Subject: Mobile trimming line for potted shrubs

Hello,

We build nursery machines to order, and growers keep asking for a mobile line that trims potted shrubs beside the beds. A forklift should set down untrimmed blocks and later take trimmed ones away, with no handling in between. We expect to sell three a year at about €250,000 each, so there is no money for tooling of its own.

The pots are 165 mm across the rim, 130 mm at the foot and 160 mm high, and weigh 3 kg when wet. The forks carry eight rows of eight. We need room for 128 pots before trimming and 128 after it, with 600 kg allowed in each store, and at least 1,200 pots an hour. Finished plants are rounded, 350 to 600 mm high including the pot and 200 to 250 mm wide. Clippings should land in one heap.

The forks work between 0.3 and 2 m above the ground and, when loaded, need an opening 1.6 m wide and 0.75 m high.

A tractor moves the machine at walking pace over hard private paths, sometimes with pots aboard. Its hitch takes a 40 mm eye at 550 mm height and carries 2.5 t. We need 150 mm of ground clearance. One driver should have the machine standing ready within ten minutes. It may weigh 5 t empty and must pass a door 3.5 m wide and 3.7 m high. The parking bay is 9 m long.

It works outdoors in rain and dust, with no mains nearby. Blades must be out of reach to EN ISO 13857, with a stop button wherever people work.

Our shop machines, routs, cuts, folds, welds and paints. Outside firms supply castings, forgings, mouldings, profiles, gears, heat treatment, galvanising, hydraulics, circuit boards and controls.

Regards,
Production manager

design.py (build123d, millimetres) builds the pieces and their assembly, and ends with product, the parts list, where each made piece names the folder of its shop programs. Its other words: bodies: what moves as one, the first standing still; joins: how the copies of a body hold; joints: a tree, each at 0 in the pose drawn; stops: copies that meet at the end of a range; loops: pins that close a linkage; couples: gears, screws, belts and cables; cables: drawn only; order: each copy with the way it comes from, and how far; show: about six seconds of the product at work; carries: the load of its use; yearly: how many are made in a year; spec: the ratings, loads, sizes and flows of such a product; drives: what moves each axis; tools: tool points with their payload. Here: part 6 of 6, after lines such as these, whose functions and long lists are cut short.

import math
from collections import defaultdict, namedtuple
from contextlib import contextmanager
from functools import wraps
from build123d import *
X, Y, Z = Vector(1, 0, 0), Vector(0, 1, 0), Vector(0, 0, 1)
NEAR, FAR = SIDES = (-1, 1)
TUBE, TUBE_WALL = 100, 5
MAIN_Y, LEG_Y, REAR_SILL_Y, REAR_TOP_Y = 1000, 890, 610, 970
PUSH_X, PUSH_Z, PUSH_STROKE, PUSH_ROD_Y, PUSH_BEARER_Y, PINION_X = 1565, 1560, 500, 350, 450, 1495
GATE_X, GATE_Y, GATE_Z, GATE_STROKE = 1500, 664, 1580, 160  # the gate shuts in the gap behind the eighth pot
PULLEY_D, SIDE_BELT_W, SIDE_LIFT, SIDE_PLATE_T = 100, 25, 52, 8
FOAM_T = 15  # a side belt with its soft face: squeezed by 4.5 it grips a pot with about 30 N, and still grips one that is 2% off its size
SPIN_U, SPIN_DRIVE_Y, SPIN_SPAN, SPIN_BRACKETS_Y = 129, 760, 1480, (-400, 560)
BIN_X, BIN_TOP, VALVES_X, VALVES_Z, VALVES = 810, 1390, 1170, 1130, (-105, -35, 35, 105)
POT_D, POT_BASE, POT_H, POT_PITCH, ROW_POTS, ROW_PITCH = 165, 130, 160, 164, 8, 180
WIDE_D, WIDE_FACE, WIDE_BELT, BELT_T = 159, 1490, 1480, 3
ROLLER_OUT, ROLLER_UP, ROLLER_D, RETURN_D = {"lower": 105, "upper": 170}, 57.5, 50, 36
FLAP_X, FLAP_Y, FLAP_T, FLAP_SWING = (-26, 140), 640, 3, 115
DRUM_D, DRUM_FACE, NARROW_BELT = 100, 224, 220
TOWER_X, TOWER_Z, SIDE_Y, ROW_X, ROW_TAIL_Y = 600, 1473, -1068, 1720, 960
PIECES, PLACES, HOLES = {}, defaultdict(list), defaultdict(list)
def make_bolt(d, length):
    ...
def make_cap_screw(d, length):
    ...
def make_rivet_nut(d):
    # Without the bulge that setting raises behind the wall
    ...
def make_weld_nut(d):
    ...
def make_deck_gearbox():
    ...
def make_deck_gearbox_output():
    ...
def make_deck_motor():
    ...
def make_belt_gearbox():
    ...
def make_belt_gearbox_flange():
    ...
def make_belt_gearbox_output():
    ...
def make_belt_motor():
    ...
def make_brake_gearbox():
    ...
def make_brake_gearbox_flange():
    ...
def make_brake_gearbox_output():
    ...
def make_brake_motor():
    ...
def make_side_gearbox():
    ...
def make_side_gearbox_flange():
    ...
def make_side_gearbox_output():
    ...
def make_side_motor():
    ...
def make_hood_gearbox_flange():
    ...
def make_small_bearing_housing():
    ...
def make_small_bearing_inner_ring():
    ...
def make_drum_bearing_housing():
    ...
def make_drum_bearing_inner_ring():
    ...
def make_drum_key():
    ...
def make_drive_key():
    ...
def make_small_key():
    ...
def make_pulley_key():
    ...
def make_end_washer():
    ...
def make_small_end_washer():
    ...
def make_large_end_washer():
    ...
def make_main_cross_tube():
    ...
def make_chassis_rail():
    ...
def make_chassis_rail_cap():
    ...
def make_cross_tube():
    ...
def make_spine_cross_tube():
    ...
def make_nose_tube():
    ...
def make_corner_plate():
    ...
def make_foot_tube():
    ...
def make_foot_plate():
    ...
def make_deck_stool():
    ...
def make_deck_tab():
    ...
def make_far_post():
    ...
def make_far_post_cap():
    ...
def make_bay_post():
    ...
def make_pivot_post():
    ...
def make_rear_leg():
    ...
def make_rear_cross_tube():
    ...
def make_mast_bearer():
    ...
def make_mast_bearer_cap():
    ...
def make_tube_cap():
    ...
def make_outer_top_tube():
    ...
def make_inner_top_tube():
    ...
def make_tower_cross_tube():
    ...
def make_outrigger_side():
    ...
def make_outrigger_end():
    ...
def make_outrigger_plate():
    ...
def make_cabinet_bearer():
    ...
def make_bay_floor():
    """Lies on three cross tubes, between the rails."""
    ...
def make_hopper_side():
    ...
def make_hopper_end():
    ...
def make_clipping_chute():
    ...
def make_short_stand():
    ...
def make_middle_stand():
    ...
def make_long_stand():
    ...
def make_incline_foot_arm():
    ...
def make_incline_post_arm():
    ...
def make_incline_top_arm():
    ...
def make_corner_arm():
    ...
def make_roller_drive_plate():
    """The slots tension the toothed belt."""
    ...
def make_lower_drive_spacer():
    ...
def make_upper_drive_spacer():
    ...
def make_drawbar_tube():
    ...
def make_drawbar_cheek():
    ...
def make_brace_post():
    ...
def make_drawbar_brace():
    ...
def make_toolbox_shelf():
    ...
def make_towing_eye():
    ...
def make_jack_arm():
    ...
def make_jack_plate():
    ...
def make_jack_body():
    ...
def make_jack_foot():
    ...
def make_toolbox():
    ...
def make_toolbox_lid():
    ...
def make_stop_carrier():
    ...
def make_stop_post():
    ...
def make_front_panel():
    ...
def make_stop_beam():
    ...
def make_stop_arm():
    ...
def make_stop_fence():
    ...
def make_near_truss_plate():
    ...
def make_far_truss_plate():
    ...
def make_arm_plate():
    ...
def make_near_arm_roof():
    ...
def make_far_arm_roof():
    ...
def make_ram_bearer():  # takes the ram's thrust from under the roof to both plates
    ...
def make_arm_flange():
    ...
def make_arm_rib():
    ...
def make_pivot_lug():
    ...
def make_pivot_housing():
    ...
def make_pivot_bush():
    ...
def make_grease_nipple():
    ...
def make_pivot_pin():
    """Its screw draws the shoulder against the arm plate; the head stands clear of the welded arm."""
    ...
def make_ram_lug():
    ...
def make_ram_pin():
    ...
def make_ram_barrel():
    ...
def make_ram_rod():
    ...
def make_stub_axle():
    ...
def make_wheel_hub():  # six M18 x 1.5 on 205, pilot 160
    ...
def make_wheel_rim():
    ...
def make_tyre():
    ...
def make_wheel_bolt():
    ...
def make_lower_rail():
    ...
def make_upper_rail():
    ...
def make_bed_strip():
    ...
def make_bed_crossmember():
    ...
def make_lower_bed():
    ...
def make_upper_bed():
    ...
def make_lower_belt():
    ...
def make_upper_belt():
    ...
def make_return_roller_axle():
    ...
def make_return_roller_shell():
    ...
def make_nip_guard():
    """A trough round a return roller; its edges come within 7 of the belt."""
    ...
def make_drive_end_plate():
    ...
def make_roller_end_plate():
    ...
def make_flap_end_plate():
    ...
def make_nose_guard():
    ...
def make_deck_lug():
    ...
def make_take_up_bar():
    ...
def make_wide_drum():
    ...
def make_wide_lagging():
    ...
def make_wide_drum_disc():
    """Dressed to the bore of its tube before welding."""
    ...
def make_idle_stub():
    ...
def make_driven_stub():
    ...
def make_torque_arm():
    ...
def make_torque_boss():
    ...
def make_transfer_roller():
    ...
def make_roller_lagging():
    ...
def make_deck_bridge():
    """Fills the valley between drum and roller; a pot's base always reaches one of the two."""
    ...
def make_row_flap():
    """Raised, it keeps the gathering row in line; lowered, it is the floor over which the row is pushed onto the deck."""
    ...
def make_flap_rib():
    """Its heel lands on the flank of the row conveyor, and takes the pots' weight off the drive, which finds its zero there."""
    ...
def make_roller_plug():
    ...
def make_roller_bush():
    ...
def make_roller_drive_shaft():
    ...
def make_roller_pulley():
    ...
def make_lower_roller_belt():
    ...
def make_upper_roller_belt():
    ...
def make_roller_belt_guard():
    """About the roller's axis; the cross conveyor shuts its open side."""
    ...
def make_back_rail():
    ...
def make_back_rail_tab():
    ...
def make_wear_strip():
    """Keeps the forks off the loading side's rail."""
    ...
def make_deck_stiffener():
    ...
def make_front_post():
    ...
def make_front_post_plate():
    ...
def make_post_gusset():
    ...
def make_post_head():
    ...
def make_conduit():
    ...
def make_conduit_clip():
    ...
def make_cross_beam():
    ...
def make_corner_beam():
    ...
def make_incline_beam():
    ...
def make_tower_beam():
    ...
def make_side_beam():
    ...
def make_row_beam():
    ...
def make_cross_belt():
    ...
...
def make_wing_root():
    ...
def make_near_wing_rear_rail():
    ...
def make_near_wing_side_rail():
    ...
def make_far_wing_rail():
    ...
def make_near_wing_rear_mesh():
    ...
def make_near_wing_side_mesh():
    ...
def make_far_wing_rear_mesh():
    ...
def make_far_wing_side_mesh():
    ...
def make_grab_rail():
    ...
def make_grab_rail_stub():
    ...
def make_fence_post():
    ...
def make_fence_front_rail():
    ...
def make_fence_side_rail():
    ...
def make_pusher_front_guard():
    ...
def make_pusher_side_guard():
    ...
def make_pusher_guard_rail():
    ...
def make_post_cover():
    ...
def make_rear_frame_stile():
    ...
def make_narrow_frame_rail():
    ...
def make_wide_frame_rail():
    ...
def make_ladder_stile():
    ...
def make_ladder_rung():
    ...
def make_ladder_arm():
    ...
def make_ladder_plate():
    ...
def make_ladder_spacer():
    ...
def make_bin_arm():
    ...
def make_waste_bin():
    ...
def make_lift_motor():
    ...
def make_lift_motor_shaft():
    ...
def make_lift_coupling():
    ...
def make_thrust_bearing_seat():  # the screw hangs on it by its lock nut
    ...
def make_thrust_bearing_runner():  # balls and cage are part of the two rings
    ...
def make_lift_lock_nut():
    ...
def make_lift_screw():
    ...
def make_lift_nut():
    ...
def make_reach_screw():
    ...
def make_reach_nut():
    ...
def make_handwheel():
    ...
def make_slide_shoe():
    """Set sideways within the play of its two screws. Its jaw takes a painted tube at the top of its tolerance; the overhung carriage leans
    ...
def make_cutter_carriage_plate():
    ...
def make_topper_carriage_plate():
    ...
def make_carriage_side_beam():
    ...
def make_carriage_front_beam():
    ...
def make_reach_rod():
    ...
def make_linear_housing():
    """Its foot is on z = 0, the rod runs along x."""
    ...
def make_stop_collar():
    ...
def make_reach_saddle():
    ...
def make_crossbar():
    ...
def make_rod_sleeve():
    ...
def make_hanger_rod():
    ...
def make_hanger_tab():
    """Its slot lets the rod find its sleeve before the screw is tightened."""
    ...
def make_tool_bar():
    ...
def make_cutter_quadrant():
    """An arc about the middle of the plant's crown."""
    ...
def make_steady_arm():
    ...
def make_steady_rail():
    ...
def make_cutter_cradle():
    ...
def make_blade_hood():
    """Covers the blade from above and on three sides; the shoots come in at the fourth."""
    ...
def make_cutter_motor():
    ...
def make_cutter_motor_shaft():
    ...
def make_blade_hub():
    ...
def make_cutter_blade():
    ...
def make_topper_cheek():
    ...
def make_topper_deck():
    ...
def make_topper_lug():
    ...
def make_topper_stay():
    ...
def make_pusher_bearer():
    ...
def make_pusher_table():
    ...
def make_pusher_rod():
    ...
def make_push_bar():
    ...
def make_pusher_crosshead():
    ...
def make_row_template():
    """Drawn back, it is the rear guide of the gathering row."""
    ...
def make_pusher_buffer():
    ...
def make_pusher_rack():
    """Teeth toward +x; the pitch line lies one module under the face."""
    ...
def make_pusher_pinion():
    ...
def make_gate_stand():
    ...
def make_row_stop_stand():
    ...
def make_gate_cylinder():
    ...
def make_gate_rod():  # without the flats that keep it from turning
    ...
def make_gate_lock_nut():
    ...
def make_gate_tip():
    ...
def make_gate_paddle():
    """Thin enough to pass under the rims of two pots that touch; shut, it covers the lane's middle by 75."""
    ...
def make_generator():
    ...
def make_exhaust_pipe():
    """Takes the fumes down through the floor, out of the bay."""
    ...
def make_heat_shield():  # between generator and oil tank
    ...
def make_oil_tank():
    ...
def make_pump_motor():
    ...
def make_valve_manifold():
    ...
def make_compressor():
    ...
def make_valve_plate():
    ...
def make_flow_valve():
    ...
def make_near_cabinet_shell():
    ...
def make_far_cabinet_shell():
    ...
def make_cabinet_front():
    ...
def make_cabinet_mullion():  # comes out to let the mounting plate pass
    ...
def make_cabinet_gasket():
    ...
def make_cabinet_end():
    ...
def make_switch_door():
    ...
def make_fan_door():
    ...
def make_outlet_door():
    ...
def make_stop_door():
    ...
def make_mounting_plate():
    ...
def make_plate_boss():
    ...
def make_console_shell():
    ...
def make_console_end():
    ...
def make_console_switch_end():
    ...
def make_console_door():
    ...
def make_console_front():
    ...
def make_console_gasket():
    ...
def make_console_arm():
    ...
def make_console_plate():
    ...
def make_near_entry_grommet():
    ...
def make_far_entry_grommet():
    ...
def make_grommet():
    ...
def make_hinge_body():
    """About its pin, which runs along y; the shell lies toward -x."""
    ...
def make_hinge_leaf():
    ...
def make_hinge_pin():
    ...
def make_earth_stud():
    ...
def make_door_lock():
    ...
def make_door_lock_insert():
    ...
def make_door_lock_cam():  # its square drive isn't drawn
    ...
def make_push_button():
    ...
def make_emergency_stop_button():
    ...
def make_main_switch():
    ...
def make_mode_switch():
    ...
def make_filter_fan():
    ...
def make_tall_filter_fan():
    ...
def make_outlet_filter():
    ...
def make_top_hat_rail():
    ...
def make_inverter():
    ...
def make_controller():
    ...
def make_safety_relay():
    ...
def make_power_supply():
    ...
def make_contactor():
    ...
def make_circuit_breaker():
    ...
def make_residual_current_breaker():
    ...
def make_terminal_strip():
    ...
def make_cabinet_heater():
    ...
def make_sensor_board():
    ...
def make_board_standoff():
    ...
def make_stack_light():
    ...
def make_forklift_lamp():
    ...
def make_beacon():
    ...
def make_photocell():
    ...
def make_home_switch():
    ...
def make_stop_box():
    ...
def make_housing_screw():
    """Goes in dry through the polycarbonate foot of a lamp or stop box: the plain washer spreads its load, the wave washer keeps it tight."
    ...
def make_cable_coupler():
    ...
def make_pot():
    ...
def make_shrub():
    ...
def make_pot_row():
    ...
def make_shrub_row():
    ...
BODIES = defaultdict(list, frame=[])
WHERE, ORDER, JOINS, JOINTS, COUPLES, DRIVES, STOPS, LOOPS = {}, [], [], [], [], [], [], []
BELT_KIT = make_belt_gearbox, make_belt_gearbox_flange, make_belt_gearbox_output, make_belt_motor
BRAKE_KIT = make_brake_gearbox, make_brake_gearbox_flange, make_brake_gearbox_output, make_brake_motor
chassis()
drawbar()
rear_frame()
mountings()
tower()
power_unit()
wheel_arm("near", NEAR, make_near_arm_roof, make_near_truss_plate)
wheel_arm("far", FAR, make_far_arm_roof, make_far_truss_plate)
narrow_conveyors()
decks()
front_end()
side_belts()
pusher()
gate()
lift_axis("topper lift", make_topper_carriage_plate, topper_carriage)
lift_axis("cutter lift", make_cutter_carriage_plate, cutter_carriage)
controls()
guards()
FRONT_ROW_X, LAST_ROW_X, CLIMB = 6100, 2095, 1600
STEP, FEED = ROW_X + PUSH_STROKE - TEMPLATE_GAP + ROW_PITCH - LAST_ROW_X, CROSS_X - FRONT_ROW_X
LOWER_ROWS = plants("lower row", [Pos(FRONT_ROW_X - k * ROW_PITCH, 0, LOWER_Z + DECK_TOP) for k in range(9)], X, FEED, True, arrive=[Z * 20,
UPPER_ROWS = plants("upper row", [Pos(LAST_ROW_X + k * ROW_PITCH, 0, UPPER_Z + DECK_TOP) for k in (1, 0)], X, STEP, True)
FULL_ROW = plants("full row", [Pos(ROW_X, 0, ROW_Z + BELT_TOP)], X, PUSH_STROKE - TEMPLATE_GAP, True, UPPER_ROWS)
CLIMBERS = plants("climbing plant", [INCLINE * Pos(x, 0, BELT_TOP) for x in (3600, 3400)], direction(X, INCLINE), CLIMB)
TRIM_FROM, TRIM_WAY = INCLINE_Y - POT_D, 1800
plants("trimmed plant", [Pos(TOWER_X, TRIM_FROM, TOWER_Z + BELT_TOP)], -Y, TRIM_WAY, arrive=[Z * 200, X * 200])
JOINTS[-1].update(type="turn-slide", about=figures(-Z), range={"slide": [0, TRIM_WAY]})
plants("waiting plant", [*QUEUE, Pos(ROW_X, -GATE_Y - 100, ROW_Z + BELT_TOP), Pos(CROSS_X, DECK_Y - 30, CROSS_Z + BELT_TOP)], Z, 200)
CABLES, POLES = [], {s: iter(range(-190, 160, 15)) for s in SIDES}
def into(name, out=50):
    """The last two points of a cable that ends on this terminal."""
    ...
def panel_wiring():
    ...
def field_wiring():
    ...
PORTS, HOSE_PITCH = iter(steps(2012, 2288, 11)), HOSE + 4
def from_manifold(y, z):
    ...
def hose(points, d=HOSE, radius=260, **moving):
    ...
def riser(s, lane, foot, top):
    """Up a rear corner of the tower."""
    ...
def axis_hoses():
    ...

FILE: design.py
def cutter_hoses():
    """The cutters run in series on the pump's 20 l/min. Each valve gives its cutter 19, and passes the rest through its face to the next. A third hose drains each case."""
    loops = {"topper": (NEAR, 4, 2450, [(440, -600, 2450)]),
             "cutter 1": (NEAR, 6, 2780, [(420, -520, 2780), (570, -140, 2560), (570, -140, 2200)]),
             "cutter 2": (FAR, 0, 2790, [(560, 620, 2790), (690, 325, 2560), (690, 320, 2330)]),
             "cutter 3": (FAR, 2, 2720, [(560, 620, 2720), (750, 474, 2520), (750, 474, 2280)])}
    for lane, (x, (name, (side, first, top, loop))) in enumerate(zip(VALVES, loops.items())):
        x, y, z, lane_y = VALVES_X + x, -LEG_Y - TUBE / 2 - 28, 1170, -690 - HOSE_PITCH * lane
        moving = dict(carried_by="topper lift", carried_from=-2) if name == "topper" else dict(carried_by="cutter reach", carried_from=-3)
        inlet = lambda u: [(u, y + 20, VALVES_Z - 75), (u, -850, VALVES_Z - 75)]
        if lane == 0:
            hose([*from_manifold(lane_y, z - 22), (x, lane_y, z - 22), *inlet(x)[::-1]], 16, 90)
        if lane < len(VALVES) - 1:
            after = VALVES_X + VALVES[lane + 1]
            back = [*inlet(after), (after, lane_y, z - 30)]
        else:
            hose([(x + VALVES[2], y, VALVES_Z), (x + 100, y, VALVES_Z), (x + 100, -738, VALVES_Z), (1540, -738, VALVES_Z), (1540, -570, 690), (1650, -570, 690)], 16, 90)
            back = [(1650, lane_y + 160, 690), (1540, lane_y + 160, 690), (1540, lane_y, z), (1100, lane_y, z)]
        starts = (back, [(x, y, VALVES_Z - 110), (x, y, VALVES_Z - 175), (x, -820, VALVES_Z - 175), (x, lane_y - 20, z)])
        for k, (s, start) in enumerate(zip(SIDES, starts)):
            over = 400 + HOSE_PITCH * (first + k)
            across = [(620, -690 - 48 * k, z)] if side == NEAR else [(over + 130, -730, z), (over, -725, 1260), (over, 600, 1260)]
            hose([*start, *across, *riser(side, first + k, across[-1][2], top), *[Vector(p) + Y * HOSE_PITCH * k for p in loop], *into((name, s), 70)],
                 **moving)
        drain, level = (8 if side == NEAR else 2) + lane, 1100 - 12 * lane
        across = [(620, -665, level)] if side == NEAR else [(370, -665, level), (370, -665, 1225 - 12 * lane), (370, 600, 1225 - 12 * lane)]
        hose([(1650, -400 - 20 * lane, 720), (1570, -400 - 20 * lane, 720), (1570, -665, level), *across, *riser(side, drain, across[-1][2], top),
              *[Vector(p) + Y * 12 + Z * 20 for p in loop], *into((name, "drain"), 70)], 10, **moving)


panel_wiring()
field_wiring()
axis_hoses()
cutter_hoses()


def copies(title, piece):
    return [place * piece for place in PLACES[title]]


if __name__ == "__main__":
    assembly = Compound(children=[
        *copies("Deck gearbox", make_deck_gearbox()),  # Deck gearbox
        *copies("Deck gearbox output", make_deck_gearbox_output()),  # Deck gearbox output
        *copies("Deck motor", make_deck_motor()),  # Deck motor
        *copies("Belt gearbox", make_belt_gearbox()),  # Belt gearbox
        *copies("Belt gearbox flange", make_belt_gearbox_flange()),  # Belt gearbox flange
        *copies("Belt gearbox output", make_belt_gearbox_output()),  # Belt gearbox output
        *copies("Belt motor", make_belt_motor()),  # Belt motor
        *copies("Brake gearbox", make_brake_gearbox()),  # Brake gearbox
        *copies("Brake gearbox flange", make_brake_gearbox_flange()),  # Brake gearbox flange
        *copies("Brake gearbox output", make_brake_gearbox_output()),  # Brake gearbox output
        *copies("Brake motor", make_brake_motor()),  # Brake motor
        *copies("Side gearbox", make_side_gearbox()),  # Side gearbox
        *copies("Side gearbox flange", make_side_gearbox_flange()),  # Side gearbox flange
        *copies("Side gearbox output", make_side_gearbox_output()),  # Side gearbox output
        *copies("Side motor", make_side_motor()),  # Side motor
        *copies("Hood gearbox flange", make_hood_gearbox_flange()),  # Hood gearbox flange
        *copies("Small bearing housing", make_small_bearing_housing()),  # Small bearing housing
        *copies("Small bearing inner ring", make_small_bearing_inner_ring()),  # Small bearing inner ring
        *copies("Drum bearing housing", make_drum_bearing_housing()),  # Drum bearing housing
        *copies("Drum bearing inner ring", make_drum_bearing_inner_ring()),  # Drum bearing inner ring
        *copies("Drum key", make_drum_key()),  # Drum key
        *copies("Drive key", make_drive_key()),  # Drive key
        *copies("Small key", make_small_key()),  # Small key
        *copies("Pulley key", make_pulley_key()),  # Pulley key
        *copies("End washer", make_end_washer()),  # End washer
        *copies("Small end washer", make_small_end_washer()),  # Small end washer
        *copies("Large end washer", make_large_end_washer()),  # Large end washer
        *copies("Main cross tube", make_main_cross_tube()),  # Main cross tube
        *copies("Chassis rail", make_chassis_rail()),  # Chassis rail
        *copies("Chassis rail cap", make_chassis_rail_cap()),  # Chassis rail cap
        *copies("Cross tube", make_cross_tube()),  # Cross tube
        *copies("Spine cross tube", make_spine_cross_tube()),  # Spine cross tube
        *copies("Nose tube", make_nose_tube()),  # Nose tube
        *copies("Corner plate", make_corner_plate()),  # Corner plate
        *copies("Foot tube", make_foot_tube()),  # Foot tube
        *copies("Foot plate", make_foot_plate()),  # Foot plate
        *copies("Deck stool", make_deck_stool()),  # Deck stool
        *copies("Deck tab", make_deck_tab()),  # Deck tab
        *copies("Far post", make_far_post()),  # Far post
        *copies("Far post cap", make_far_post_cap()),  # Far post cap
        *copies("Bay post", make_bay_post()),  # Bay post
        *copies("Pivot post", make_pivot_post()),  # Pivot post
        *copies("Rear leg", make_rear_leg()),  # Rear leg
        *copies("Rear cross tube", make_rear_cross_tube()),  # Rear cross tube
        *copies("Mast bearer", make_mast_bearer()),  # Mast bearer
        *copies("Mast bearer cap", make_mast_bearer_cap()),  # Mast bearer cap
        *copies("Tube cap", make_tube_cap()),  # Tube cap
        *copies("Outer top tube", make_outer_top_tube()),  # Outer top tube
        *copies("Inner top tube", make_inner_top_tube()),  # Inner top tube
        *copies("Tower cross tube", make_tower_cross_tube()),  # Tower cross tube
        *copies("Outrigger side", make_outrigger_side()),  # Outrigger side
        *copies("Outrigger end", make_outrigger_end()),  # Outrigger end
        *copies("Outrigger plate", make_outrigger_plate()),  # Outrigger plate
        *copies("Cabinet bearer", make_cabinet_bearer()),  # Cabinet bearer
        *copies("Bay floor", make_bay_floor()),  # Bay floor
        *copies("Hopper side", make_hopper_side()),  # Hopper side
        *copies("Hopper end", make_hopper_end()),  # Hopper end
        *copies("Clipping chute", make_clipping_chute()),  # Clipping chute
        *copies("Short stand", make_short_stand()),  # Short stand
        *copies("Middle stand", make_middle_stand()),  # Middle stand
        *copies("Long stand", make_long_stand()),  # Long stand
        *copies("Incline foot arm", make_incline_foot_arm()),  # Incline foot arm
        *copies("Incline post arm", make_incline_post_arm()),  # Incline post arm
        *copies("Incline top arm", make_incline_top_arm()),  # Incline top arm
        *copies("Corner arm", make_corner_arm()),  # Corner arm
        *copies("Roller drive plate", make_roller_drive_plate()),  # Roller drive plate
        *copies("Lower drive spacer", make_lower_drive_spacer()),  # Lower drive spacer
        *copies("Upper drive spacer", make_upper_drive_spacer()),  # Upper drive spacer
        *copies("Drawbar tube", make_drawbar_tube()),  # Drawbar tube
        *copies("Drawbar cheek", make_drawbar_cheek()),  # Drawbar cheek
        *copies("Brace post", make_brace_post()),  # Brace post
        *copies("Drawbar brace", make_drawbar_brace()),  # Drawbar brace
        *copies("Toolbox shelf", make_toolbox_shelf()),  # Toolbox shelf
        *copies("Towing eye", make_towing_eye()),  # Towing eye
        *copies("Jack arm", make_jack_arm()),  # Jack arm
        *copies("Jack plate", make_jack_plate()),  # Jack plate
        *copies("Jack body", make_jack_body()),  # Jack body
        *copies("Jack foot", make_jack_foot()),  # Jack foot
        *copies("Toolbox", make_toolbox()),  # Toolbox
        *copies("Toolbox lid", make_toolbox_lid()),  # Toolbox lid
        *copies("Stop carrier", make_stop_carrier()),  # Stop carrier
        *copies("Stop post", make_stop_post()),  # Stop post
        *copies("Front panel", make_front_panel()),  # Front panel
        *copies("Stop beam", make_stop_beam()),  # Stop beam
        *copies("Stop arm", make_stop_arm()),  # Stop arm
        *copies("Stop fence", make_stop_fence()),  # Stop fence
        *copies("Near truss plate", make_near_truss_plate()),  # Near truss plate
        *copies("Far truss plate", make_far_truss_plate()),  # Far truss plate
        *copies("Arm plate", make_arm_plate()),  # Arm plate
        *copies("Near arm roof", make_near_arm_roof()),  # Near arm roof
        *copies("Far arm roof", make_far_arm_roof()),  # Far arm roof
        *copies("Ram bearer", make_ram_bearer()),  # Ram bearer
        *copies("Arm flange", make_arm_flange()),  # Arm flange
        *copies("Arm rib", make_arm_rib()),  # Arm rib
        *copies("Pivot lug", make_pivot_lug()),  # Pivot lug
        *copies("Pivot housing", make_pivot_housing()),  # Pivot housing
        *copies("Pivot bush", make_pivot_bush()),  # Pivot bush
        *copies("Grease nipple", make_grease_nipple()),  # Grease nipple
        *copies("Pivot pin", make_pivot_pin()),  # Pivot pin
        *copies("Ram lug", make_ram_lug()),  # Ram lug
        *copies("Ram pin", make_ram_pin()),  # Ram pin
        *copies("Ram barrel", make_ram_barrel()),  # Ram barrel
        *copies("Ram rod", make_ram_rod()),  # Ram rod
        *copies("Stub axle", make_stub_axle()),  # Stub axle
        *copies("Wheel hub", make_wheel_hub()),  # Wheel hub
        *copies("Wheel rim", make_wheel_rim()),  # Wheel rim
        *copies("Tyre", make_tyre()),  # Tyre
        *copies("Wheel bolt", make_wheel_bolt()),  # Wheel bolt
        *copies("Lower rail", make_lower_rail()),  # Lower rail
        *copies("Upper rail", make_upper_rail()),  # Upper rail
        *copies("Bed strip", make_bed_strip()),  # Bed strip
        *copies("Bed crossmember", make_bed_crossmember()),  # Bed crossmember
        *copies("Lower bed", make_lower_bed()),  # Lower bed
        *copies("Upper bed", make_upper_bed()),  # Upper bed
        *copies("Lower belt", make_lower_belt()),  # Lower belt
        *copies("Upper belt", make_upper_belt()),  # Upper belt
        *copies("Return roller axle", make_return_roller_axle()),  # Return roller axle
        *copies("Return roller shell", make_return_roller_shell()),  # Return roller shell
        *copies("Nip guard", make_nip_guard()),  # Nip guard
        *copies("Drive end plate", make_drive_end_plate()),  # Drive end plate
        *copies("Roller end plate", make_roller_end_plate()),  # Roller end plate
        *copies("Flap end plate", make_flap_end_plate()),  # Flap end plate
        *copies("Nose guard", make_nose_guard()),  # Nose guard
        *copies("Deck lug", make_deck_lug()),  # Deck lug
        *copies("Take up bar", make_take_up_bar()),  # Take up bar
        *copies("Wide drum", make_wide_drum()),  # Wide drum
        *copies("Wide lagging", make_wide_lagging()),  # Wide lagging
        *copies("Wide drum disc", make_wide_drum_disc()),  # Wide drum disc
        *copies("Idle stub", make_idle_stub()),  # Idle stub
        *copies("Driven stub", make_driven_stub()),  # Driven stub
        *copies("Torque arm", make_torque_arm()),  # Torque arm
        *copies("Torque boss", make_torque_boss()),  # Torque boss
        *copies("Transfer roller", make_transfer_roller()),  # Transfer roller
        *copies("Roller lagging", make_roller_lagging()),  # Roller lagging
        *copies("Deck bridge", make_deck_bridge()),  # Deck bridge
        *copies("Row flap", make_row_flap()),  # Row flap
        *copies("Flap rib", make_flap_rib()),  # Flap rib
        *copies("Roller plug", make_roller_plug()),  # Roller plug
        *copies("Roller bush", make_roller_bush()),  # Roller bush
        *copies("Roller drive shaft", make_roller_drive_shaft()),  # Roller drive shaft
        *copies("Roller pulley", make_roller_pulley()),  # Roller pulley
        *copies("Lower roller belt", make_lower_roller_belt()),  # Lower roller belt
        *copies("Upper roller belt", make_upper_roller_belt()),  # Upper roller belt
        *copies("Roller belt guard", make_roller_belt_guard()),  # Roller belt guard
        *copies("Back rail", make_back_rail()),  # Back rail
        *copies("Back rail tab", make_back_rail_tab()),  # Back rail tab
        *copies("Wear strip", make_wear_strip()),  # Wear strip
        *copies("Deck stiffener", make_deck_stiffener()),  # Deck stiffener
        *copies("Front post", make_front_post()),  # Front post
        *copies("Front post plate", make_front_post_plate()),  # Front post plate
        *copies("Post gusset", make_post_gusset()),  # Post gusset
        *copies("Post head", make_post_head()),  # Post head
        *copies("Conduit", make_conduit()),  # Conduit
        *copies("Conduit clip", make_conduit_clip()),  # Conduit clip
        *copies("Cross beam", make_cross_beam()),  # Cross beam
        *copies("Corner beam", make_corner_beam()),  # Corner beam
        *copies("Incline beam", make_incline_beam()),  # Incline beam
        *copies("Tower beam", make_tower_beam()),  # Tower beam
        *copies("Side beam", make_side_beam()),  # Side beam
        *copies("Row beam", make_row_beam()),  # Row beam
        *copies("Cross belt", make_cross_belt()),  # Cross belt
        *copies("Corner belt", make_corner_belt()),  # Corner belt
        *copies("Incline belt", make_incline_belt()),  # Incline belt
        *copies("Tower belt", make_tower_belt()),  # Tower belt
        *copies("Side belt", make_side_belt()),  # Side belt
        *copies("Row belt", make_row_belt()),  # Row belt
        *copies("Head plate", make_head_plate()),  # Head plate

        *copies("Tied head plate", make_tied_head_plate()),  # Tied head plate
        *copies("Tapped bar", make_tapped_bar()),  # Tapped bar
        *copies("Tail plate", make_tail_plate()),  # Tail plate
        *copies("Nose plate", make_nose_plate()),  # Nose plate
        *copies("Incline nose plate", make_incline_nose_plate()),  # Incline nose plate
        *copies("Drum motor plate", make_drum_motor_plate()),  # Drum motor plate
        *copies("Nose roller axle", make_nose_roller_axle()),  # Nose roller axle
        *copies("Nose roller shell", make_nose_roller_shell()),  # Nose roller shell
        *copies("Take up lug", make_take_up_lug()),  # Take up lug
        *copies("Head drum", make_head_drum()),  # Head drum
        *copies("Head lagging", make_head_lagging()),  # Head lagging
        *copies("Head drum disc", make_head_drum_disc()),  # Head drum disc
        *copies("Head shaft", make_head_shaft()),  # Head shaft
        *copies("Tail drum", make_tail_drum()),  # Tail drum
        *copies("Tail axle", make_tail_axle()),  # Tail axle
        *copies("Tail bearing inner ring", make_tail_bearing_inner_ring()),  # Tail bearing inner ring
        *copies("Tail bearing outer ring", make_tail_bearing_outer_ring()),  # Tail bearing outer ring
        *copies("Drum motor stator", make_drum_motor_stator()),  # Drum motor stator
        *copies("Drum motor shell", make_drum_motor_shell()),  # Drum motor shell
        *copies("Transfer plate", make_transfer_plate()),  # Transfer plate
        *copies("Outer guide", make_outer_guide()),  # Outer guide
        *copies("Inner guide", make_inner_guide()),  # Inner guide
        *copies("Side guide", make_side_guide()),  # Side guide
        *copies("Corner guide", make_corner_guide()),  # Corner guide
        *copies("Gate guide", make_gate_guide()),  # Gate guide
        *copies("Guide bracket", make_guide_bracket()),  # Guide bracket
        *copies("Side bracket", make_side_bracket()),  # Side bracket
        *copies("Turn plate", make_turn_plate()),  # Turn plate
        *copies("Spin plate", make_spin_plate()),  # Spin plate
        *copies("Spin backing", make_spin_backing()),  # Spin backing
        *copies("Turn backing", make_turn_backing()),  # Turn backing
        *copies("Side drive pulley", make_side_drive_pulley()),  # Side drive pulley
        *copies("Pulley spacer", make_pulley_spacer()),  # Pulley spacer
        *copies("Hood pulley spacer", make_hood_pulley_spacer()),  # Hood pulley spacer
        *copies("Pulley shaft", make_pulley_shaft()),  # Pulley shaft
        *copies("Hood pulley shaft", make_hood_pulley_shaft()),  # Hood pulley shaft
        *copies("Side idler pulley", make_side_idler_pulley()),  # Side idler pulley
        *copies("Idler stud", make_idler_stud()),  # Idler stud
        *copies("Idler spacer", make_idler_spacer()),  # Idler spacer
        *copies("Turn belt", make_turn_belt()),  # Turn belt
        *copies("Spin belt", make_spin_belt()),  # Spin belt
        *copies("Hood", make_hood()),  # Hood
        *copies("Hood leg", make_hood_leg()),  # Hood leg
        *copies("Hood apron", make_hood_apron()),  # Hood apron
        *copies("Drum cover", make_drum_cover()),  # Drum cover
        *copies("Drive cover", make_drive_cover()),  # Drive cover
        *copies("Drive cover lid", make_drive_cover_lid()),  # Drive cover lid
        *copies("Drive cover arm", make_drive_cover_arm()),  # Drive cover arm
        *copies("Tower post", make_tower_post()),  # Tower post
        *copies("Mast column", make_mast_column()),  # Mast column
        *copies("Mast head", make_mast_head()),  # Mast head
        *copies("Lift stop", make_lift_stop()),  # Lift stop
        *copies("Motor pedestal", make_motor_pedestal()),  # Motor pedestal
        *copies("Roof rear rail", make_roof_rear_rail()),  # Roof rear rail
        *copies("Roof kink", make_roof_kink()),  # Roof kink
        *copies("Roof front rail", make_roof_front_rail()),  # Roof front rail
        *copies("Roof stay", make_roof_stay()),  # Roof stay
        *copies("Guard rail", make_guard_rail()),  # Guard rail
        *copies("Rear guard", make_rear_guard()),  # Rear guard
        *copies("Hose guard", make_hose_guard()),  # Hose guard
        *copies("Wing stile", make_wing_stile()),  # Wing stile
        *copies("Wing root", make_wing_root()),  # Wing root
        *copies("Near wing rear rail", make_near_wing_rear_rail()),  # Near wing rear rail
        *copies("Near wing side rail", make_near_wing_side_rail()),  # Near wing side rail
        *copies("Far wing rail", make_far_wing_rail()),  # Far wing rail
        *copies("Near wing rear mesh", make_near_wing_rear_mesh()),  # Near wing rear mesh
        *copies("Near wing side mesh", make_near_wing_side_mesh()),  # Near wing side mesh
        *copies("Far wing rear mesh", make_far_wing_rear_mesh()),  # Far wing rear mesh
        *copies("Far wing side mesh", make_far_wing_side_mesh()),  # Far wing side mesh
        *copies("Grab rail", make_grab_rail()),  # Grab rail
        *copies("Grab rail stub", make_grab_rail_stub()),  # Grab rail stub
        *copies("Fence post", make_fence_post()),  # Fence post
        *copies("Fence front rail", make_fence_front_rail()),  # Fence front rail
        *copies("Fence side rail", make_fence_side_rail()),  # Fence side rail
        *copies("Pusher front guard", make_pusher_front_guard()),  # Pusher front guard
        *copies("Pusher side guard", make_pusher_side_guard()),  # Pusher side guard
        *copies("Pusher guard rail", make_pusher_guard_rail()),  # Pusher guard rail
        *copies("Post cover", make_post_cover()),  # Post cover
        *copies("Rear frame stile", make_rear_frame_stile()),  # Rear frame stile
        *copies("Narrow frame rail", make_narrow_frame_rail()),  # Narrow frame rail
        *copies("Wide frame rail", make_wide_frame_rail()),  # Wide frame rail
        *copies("Ladder stile", make_ladder_stile()),  # Ladder stile
        *copies("Ladder rung", make_ladder_rung()),  # Ladder rung
        *copies("Ladder arm", make_ladder_arm()),  # Ladder arm
        *copies("Ladder plate", make_ladder_plate()),  # Ladder plate
        *copies("Ladder spacer", make_ladder_spacer()),  # Ladder spacer
        *copies("Bin arm", make_bin_arm()),  # Bin arm
        *copies("Waste bin", make_waste_bin()),  # Waste bin
        *copies("Lift motor", make_lift_motor()),  # Lift motor
        *copies("Lift motor shaft", make_lift_motor_shaft()),  # Lift motor shaft
        *copies("Lift coupling", make_lift_coupling()),  # Lift coupling
        *copies("Thrust bearing seat", make_thrust_bearing_seat()),  # Thrust bearing seat
        *copies("Thrust bearing runner", make_thrust_bearing_runner()),  # Thrust bearing runner
        *copies("Lift lock nut", make_lift_lock_nut()),  # Lift lock nut
        *copies("Lift screw", make_lift_screw()),  # Lift screw
        *copies("Lift nut", make_lift_nut()),  # Lift nut
        *copies("Reach screw", make_reach_screw()),  # Reach screw
        *copies("Reach nut", make_reach_nut()),  # Reach nut
        *copies("Handwheel", make_handwheel()),  # Handwheel
        *copies("Slide shoe", make_slide_shoe()),  # Slide shoe
        *copies("Cutter carriage plate", make_cutter_carriage_plate()),  # Cutter carriage plate
        *copies("Topper carriage plate", make_topper_carriage_plate()),  # Topper carriage plate
        *copies("Carriage side beam", make_carriage_side_beam()),  # Carriage side beam
        *copies("Carriage front beam", make_carriage_front_beam()),  # Carriage front beam
        *copies("Reach rod", make_reach_rod()),  # Reach rod
        *copies("Linear housing", make_linear_housing()),  # Linear housing
        *copies("Stop collar", make_stop_collar()),  # Stop collar
        *copies("Reach saddle", make_reach_saddle()),  # Reach saddle
        *copies("Crossbar", make_crossbar()),  # Crossbar
        *copies("Rod sleeve", make_rod_sleeve()),  # Rod sleeve
        *copies("Hanger rod", make_hanger_rod()),  # Hanger rod
        *copies("Hanger tab", make_hanger_tab()),  # Hanger tab
        *copies("Tool bar", make_tool_bar()),  # Tool bar
        *copies("Cutter quadrant", make_cutter_quadrant()),  # Cutter quadrant
        *copies("Steady arm", make_steady_arm()),  # Steady arm
        *copies("Steady rail", make_steady_rail()),  # Steady rail
        *copies("Cutter cradle", make_cutter_cradle()),  # Cutter cradle
        *copies("Blade hood", make_blade_hood()),  # Blade hood
        *copies("Cutter motor", make_cutter_motor()),  # Cutter motor
        *copies("Cutter motor shaft", make_cutter_motor_shaft()),  # Cutter motor shaft
        *copies("Blade hub", make_blade_hub()),  # Blade hub
        *copies("Cutter blade", make_cutter_blade()),  # Cutter blade
        *copies("Topper cheek", make_topper_cheek()),  # Topper cheek
        *copies("Topper deck", make_topper_deck()),  # Topper deck
        *copies("Topper lug", make_topper_lug()),  # Topper lug
        *copies("Topper stay", make_topper_stay()),  # Topper stay
        *copies("Pusher bearer", make_pusher_bearer()),  # Pusher bearer
        *copies("Pusher table", make_pusher_table()),  # Pusher table
        *copies("Pusher rod", make_pusher_rod()),  # Pusher rod
        *copies("Push bar", make_push_bar()),  # Push bar
        *copies("Pusher crosshead", make_pusher_crosshead()),  # Pusher crosshead
        *copies("Row template", make_row_template()),  # Row template
        *copies("Pusher buffer", make_pusher_buffer()),  # Pusher buffer
        *copies("Pusher rack", make_pusher_rack()),  # Pusher rack
        *copies("Pusher pinion", make_pusher_pinion()),  # Pusher pinion
        *copies("Gate stand", make_gate_stand()),  # Gate stand
        *copies("Row stop stand", make_row_stop_stand()),  # Row stop stand
        *copies("Gate cylinder", make_gate_cylinder()),  # Gate cylinder
        *copies("Gate rod", make_gate_rod()),  # Gate rod
        *copies("Gate lock nut", make_gate_lock_nut()),  # Gate lock nut
        *copies("Gate tip", make_gate_tip()),  # Gate tip
        *copies("Gate paddle", make_gate_paddle()),  # Gate paddle
        *copies("Generator", make_generator()),  # Generator
        *copies("Exhaust pipe", make_exhaust_pipe()),  # Exhaust pipe
        *copies("Heat shield", make_heat_shield()),  # Heat shield
        *copies("Oil tank", make_oil_tank()),  # Oil tank
        *copies("Pump motor", make_pump_motor()),  # Pump motor
        *copies("Valve manifold", make_valve_manifold()),  # Valve manifold
        *copies("Compressor", make_compressor()),  # Compressor
        *copies("Valve plate", make_valve_plate()),  # Valve plate
        *copies("Flow valve", make_flow_valve()),  # Flow valve
        *copies("Near cabinet shell", make_near_cabinet_shell()),  # Near cabinet shell
        *copies("Far cabinet shell", make_far_cabinet_shell()),  # Far cabinet shell
        *copies("Cabinet front", make_cabinet_front()),  # Cabinet front
        *copies("Cabinet mullion", make_cabinet_mullion()),  # Cabinet mullion
        *copies("Cabinet gasket", make_cabinet_gasket()),  # Cabinet gasket
        *copies("Cabinet end", make_cabinet_end()),  # Cabinet end
        *copies("Switch door", make_switch_door()),  # Switch door
        *copies("Fan door", make_fan_door()),  # Fan door
        *copies("Outlet door", make_outlet_door()),  # Outlet door
        *copies("Stop door", make_stop_door()),  # Stop door
        *copies("Mounting plate", make_mounting_plate()),  # Mounting plate
        *copies("Plate boss", make_plate_boss()),  # Plate boss
        *copies("Console shell", make_console_shell()),  # Console shell
        *copies("Console end", make_console_end()),  # Console end
        *copies("Console switch end", make_console_switch_end()),  # Console switch end
        *copies("Console door", make_console_door()),  # Console door
        *copies("Console front", make_console_front()),  # Console front
        *copies("Console gasket", make_console_gasket()),  # Console gasket
        *copies("Console arm", make_console_arm()),  # Console arm
        *copies("Console plate", make_console_plate()),  # Console plate
        *copies("Near entry grommet", make_near_entry_grommet()),  # Near entry grommet
        *copies("Far entry grommet", make_far_entry_grommet()),  # Far entry grommet
        *copies("Grommet", make_grommet()),  # Grommet
        *copies("Hinge body", make_hinge_body()),  # Hinge body
        *copies("Hinge leaf", make_hinge_leaf()),  # Hinge leaf
        *copies("Hinge pin", make_hinge_pin()),  # Hinge pin
        *copies("Earth stud", make_earth_stud()),  # Earth stud
        *copies("Door lock", make_door_lock()),  # Door lock
        *copies("Door lock insert", make_door_lock_insert()),  # Door lock insert
        *copies("Door lock cam", make_door_lock_cam()),  # Door lock cam
        *copies("Push button", make_push_button()),  # Push button
        *copies("Emergency stop button", make_emergency_stop_button()),  # Emergency stop button
        *copies("Main switch", make_main_switch()),  # Main switch
        *copies("Mode switch", make_mode_switch()),  # Mode switch
        *copies("Filter fan", make_filter_fan()),  # Filter fan
        *copies("Tall filter fan", make_tall_filter_fan()),  # Tall filter fan
        *copies("Outlet filter", make_outlet_filter()),  # Outlet filter
        *copies("Top hat rail", make_top_hat_rail()),  # Top hat rail
        *copies("Inverter", make_inverter()),  # Inverter
        *copies("Controller", make_controller()),  # Controller
        *copies("Safety relay", make_safety_relay()),  # Safety relay
        *copies("Power supply", make_power_supply()),  # Power supply
        *copies("Contactor", make_contactor()),  # Contactor
        *copies("Circuit breaker", make_circuit_breaker()),  # Circuit breaker
        *copies("Residual current breaker", make_residual_current_breaker()),  # Residual current breaker
        *copies("Terminal strip", make_terminal_strip()),  # Terminal strip
        *copies("Cabinet heater", make_cabinet_heater()),  # Cabinet heater
        *copies("Sensor board", make_sensor_board()),  # Sensor board
        *copies("Board standoff", make_board_standoff()),  # Board standoff
        *copies("Stack light", make_stack_light()),  # Stack light
        *copies("Forklift lamp", make_forklift_lamp()),  # Forklift lamp
        *copies("Beacon", make_beacon()),  # Beacon
        *copies("Photocell", make_photocell()),  # Photocell
        *copies("Home switch", make_home_switch()),  # Home switch
        *copies("Stop box", make_stop_box()),  # Stop box
        *copies("Housing screw", make_housing_screw()),  # Housing screw
        *copies("Cable coupler", make_cable_coupler()),  # Cable coupler
        *copies("Pot", make_pot()),  # Pot
        *copies("Shrub", make_shrub()),  # Shrub
        *copies("Pot row", make_pot_row()),  # Pot row
        *copies("Shrub row", make_shrub_row()),  # Shrub row
        *copies("Bolt M6x12 with thread lock", make_bolt(6, 12)),  # Bolt M6x12 with thread lock
        *copies("Bolt M6x20 with thread lock", make_bolt(6, 20)),  # Bolt M6x20 with thread lock
        *copies("Bolt M6x30 with thread lock", make_bolt(6, 30)),  # Bolt M6x30 with thread lock
        *copies("Bolt M8x20 with thread lock", make_bolt(8, 20)),  # Bolt M8x20 with thread lock
        *copies("Bolt M8x25 with thread lock", make_bolt(8, 25)),  # Bolt M8x25 with thread lock
        *copies("Bolt M8x30 with thread lock", make_bolt(8, 30)),  # Bolt M8x30 with thread lock
        *copies("Bolt M8x60 with thread lock", make_bolt(8, 60)),  # Bolt M8x60 with thread lock
        *copies("Bolt M8x80 with thread lock", make_bolt(8, 80)),  # Bolt M8x80 with thread lock
        *copies("Bolt M8x150 with thread lock", make_bolt(8, 150)),  # Bolt M8x150 with thread lock
        *copies("Bolt M10x30 with thread lock", make_bolt(10, 30)),  # Bolt M10x30 with thread lock
        *copies("Bolt M10x80 with thread lock", make_bolt(10, 80)),  # Bolt M10x80 with thread lock
        *copies("Bolt M12x30 with thread lock", make_bolt(12, 30)),  # Bolt M12x30 with thread lock
        *copies("Bolt M20x40 with thread lock", make_bolt(20, 40)),  # Bolt M20x40 with thread lock
        *copies("Cap screw M3x6 with thread lock", make_cap_screw(3, 6)),  # Cap screw M3x6 with thread lock
        *copies("Cap screw M4x16 with thread lock", make_cap_screw(4, 16)),  # Cap screw M4x16 with thread lock
        *copies("Cap screw M8x25 with thread lock", make_cap_screw(8, 25)),  # Cap screw M8x25 with thread lock
        *copies("Rivet nut M4", make_rivet_nut(4)),  # Rivet nut M4
        *copies("Rivet nut M6", make_rivet_nut(6)),  # Rivet nut M6
        *copies("Rivet nut M8", make_rivet_nut(8)),  # Rivet nut M8
        *copies("Weld nut M8", make_weld_nut(8)),  # Weld nut M8
        *copies("Weld nut M10", make_weld_nut(10)),  # Weld nut M10
    ])


def run(distance, drum, t=BELT_T):
    """The turn of a drum that moves its belt so far."""
    return round(math.degrees(distance / (drum / 2 + t)))


# The front spin belt runs with the tower belt and the rear one against it, so a pot turns once under each blade.
# At 7 m/min that is 38 turns a minute, and 1,500 pots an hour at a pitch of 280.
# The cross belt runs slower, which draws a row out to that pitch. A turn belt rolls a pot at half its own speed, so it runs faster.
# The side belt and the row turn wait while the gate is shut.
SPIN, POT_AT_BELT = {"front spin belt": 3.3, "rear spin belt": -1.3}, 137
SIDE_SPEEDS = {**SPIN, **dict.fromkeys(("hood turn", "entry turn", "exit turn", "row turn"), 2.5)}


def running(distance):
    """Narrow belts, side belts, cutters and plants, once the plant in the tower has come so far."""
    belts = "corner belt", "tower belt", "side belt", "row belt"
    gripped, climbed = min(max(distance - TRIM_FROM + SPIN_DRIVE_Y, 0), SPIN_SPAN), round(distance * CLIMB / TRIM_WAY)
    return {**dict.fromkeys(belts, run(distance, DRUM_D)), "cross belt": run(0.6 * distance, DRUM_D),
            **{belt: run(k * distance, PULLEY_D, FOAM_T) for belt, k in SIDE_SPEEDS.items()},
            **dict.fromkeys(("cutter 1", "cutter 2", "cutter 3", "topper"), 2 * distance),
            **dict.fromkeys(CLIMBERS, climbed), "incline belt": run(climbed, DRUM_D), "trimmed plant 1.slide": distance,
            "trimmed plant 1.turn": round(math.degrees(gripped * sum(map(abs, SPIN.values())) / POT_AT_BELT))}


product = {
    "name": "Mobile nursery pot trimming and buffering line",
    "yearly": 3,

    "pieces": {title: entry for title, entry in PIECES.items() if title in PLACES},
    # Belts go in "wound": conveyor belts are spliced in place, toothed and side belts slipped on slack
    "bodies": BODIES, "joins": JOINS, "joints": JOINTS, "stops": STOPS, "loops": LOOPS, "couples": COUPLES, "drives": DRIVES, "order": ORDER,
    "tools": [{"on": "Row template-1", "at": [ROW_X, 0, PUSH_Z], "payload_kg": 3 * ROW_POTS}],  # it pushes the row, and doesn't carry it
    "carries": [{"on": ["Lower bed-1"], "newtons": 5900}, {"on": ["Upper bed-1"], "newtons": 5900}],
    # 400 V, three phases, 32 A: generator (36 A), main switch, residual current breaker (16 mm cable, 5 x 6 mm2), then Q2 for the 24 V supply (1 A)
    #   and the safety contactors K1 and K2 in series (40 A) for every drive. Behind them, on 16 A breakers and by the motors' nameplates:
    #   Q1 eight inverters (7.9 A), Q4 four (4.8 A), Q5 five (5.3 A), one for each motor named in INVERTERS, all within 16 A at 150% too;
    #   Q3 and K3 the pump motor (11 A, 12 mm lead); Q6 and K4 the compressor (2 A, 8 mm lead). Frame, cabinets and doors each have an earth stud.
    #   Each motor has a screened 8 mm lead (7 x 0.75 mm2: phases, earth, thermal protector). The motors of incline, decks, pusher and flap
    #   have a 7 mm lead more (12 x 0.25 mm2), which takes brake and encoder to their inverter.
    # 24 V, 20 A: PLC, safety relay, fans, heaters, lamps, valve coils (8 mm lead to the manifold, 5 mm to the air valves) and the sensor board,
    #. Lift encoders, the home switches of lifts and pusher, the gate's
    #   reed switches and the tank's switches (5 mm leads) go to the PLC, which leads the inverters by a bus; a 10 mm cable links the cabinets.
    # Five stop buttons (console, hood, far cabinet, ladder, flow valves) open the safety relay: K1 and K2 drop out and take the power from inverters,
    #   pump and compressor, and the dump valves let off oil and air. The relay resets only when the mirror contacts of K1 and K2 have closed.
    # Oil, 20 l/min at 140 bar: the manifold feeds either the cutters, or lifts (12 l/min), rams and jack (4 l/min each). Air, 6 bar: the gate.
    "cables": CABLES,
    "spec": {"grams": 3900000,
             "size": [7830, 3120, 3095], "volts": 400, "watts": 14000, "hot": {"Cabinet heater-1": 70, "Cabinet heater-2": 70}},
    "show": [{"move": {"lower belt": run(FEED, WIDE_D), "lower transfer": run(FEED, ROLLER_D), **LOWER_ROWS, "cutter lift": -220, "topper lift": -10,
                       "flap drive": FLAP_SWING}, "seconds": 1.4},
             *[{"move": running(distance), "seconds": seconds, "steady": True}
               for distance, seconds in ((TRIM_FROM - SPIN_DRIVE_Y, 0.5), (TRIM_FROM - SPIN_DRIVE_Y + SPIN_SPAN, 2.8), (TRIM_WAY, 0.2))],
             {"move": {"gate": GATE_STROKE, "flap drive": 0, "upper belt": run(STEP, WIDE_D), **UPPER_ROWS}, "seconds": 1.4},
             {"move": {"pusher": PUSH_STROKE, **FULL_ROW}, "seconds": 1},
             {"move": {"pusher": 0, "gate": 0, "cutter lift": 100, "topper lift": 250, "reach handwheel": 1440}, "seconds": 1}],
}
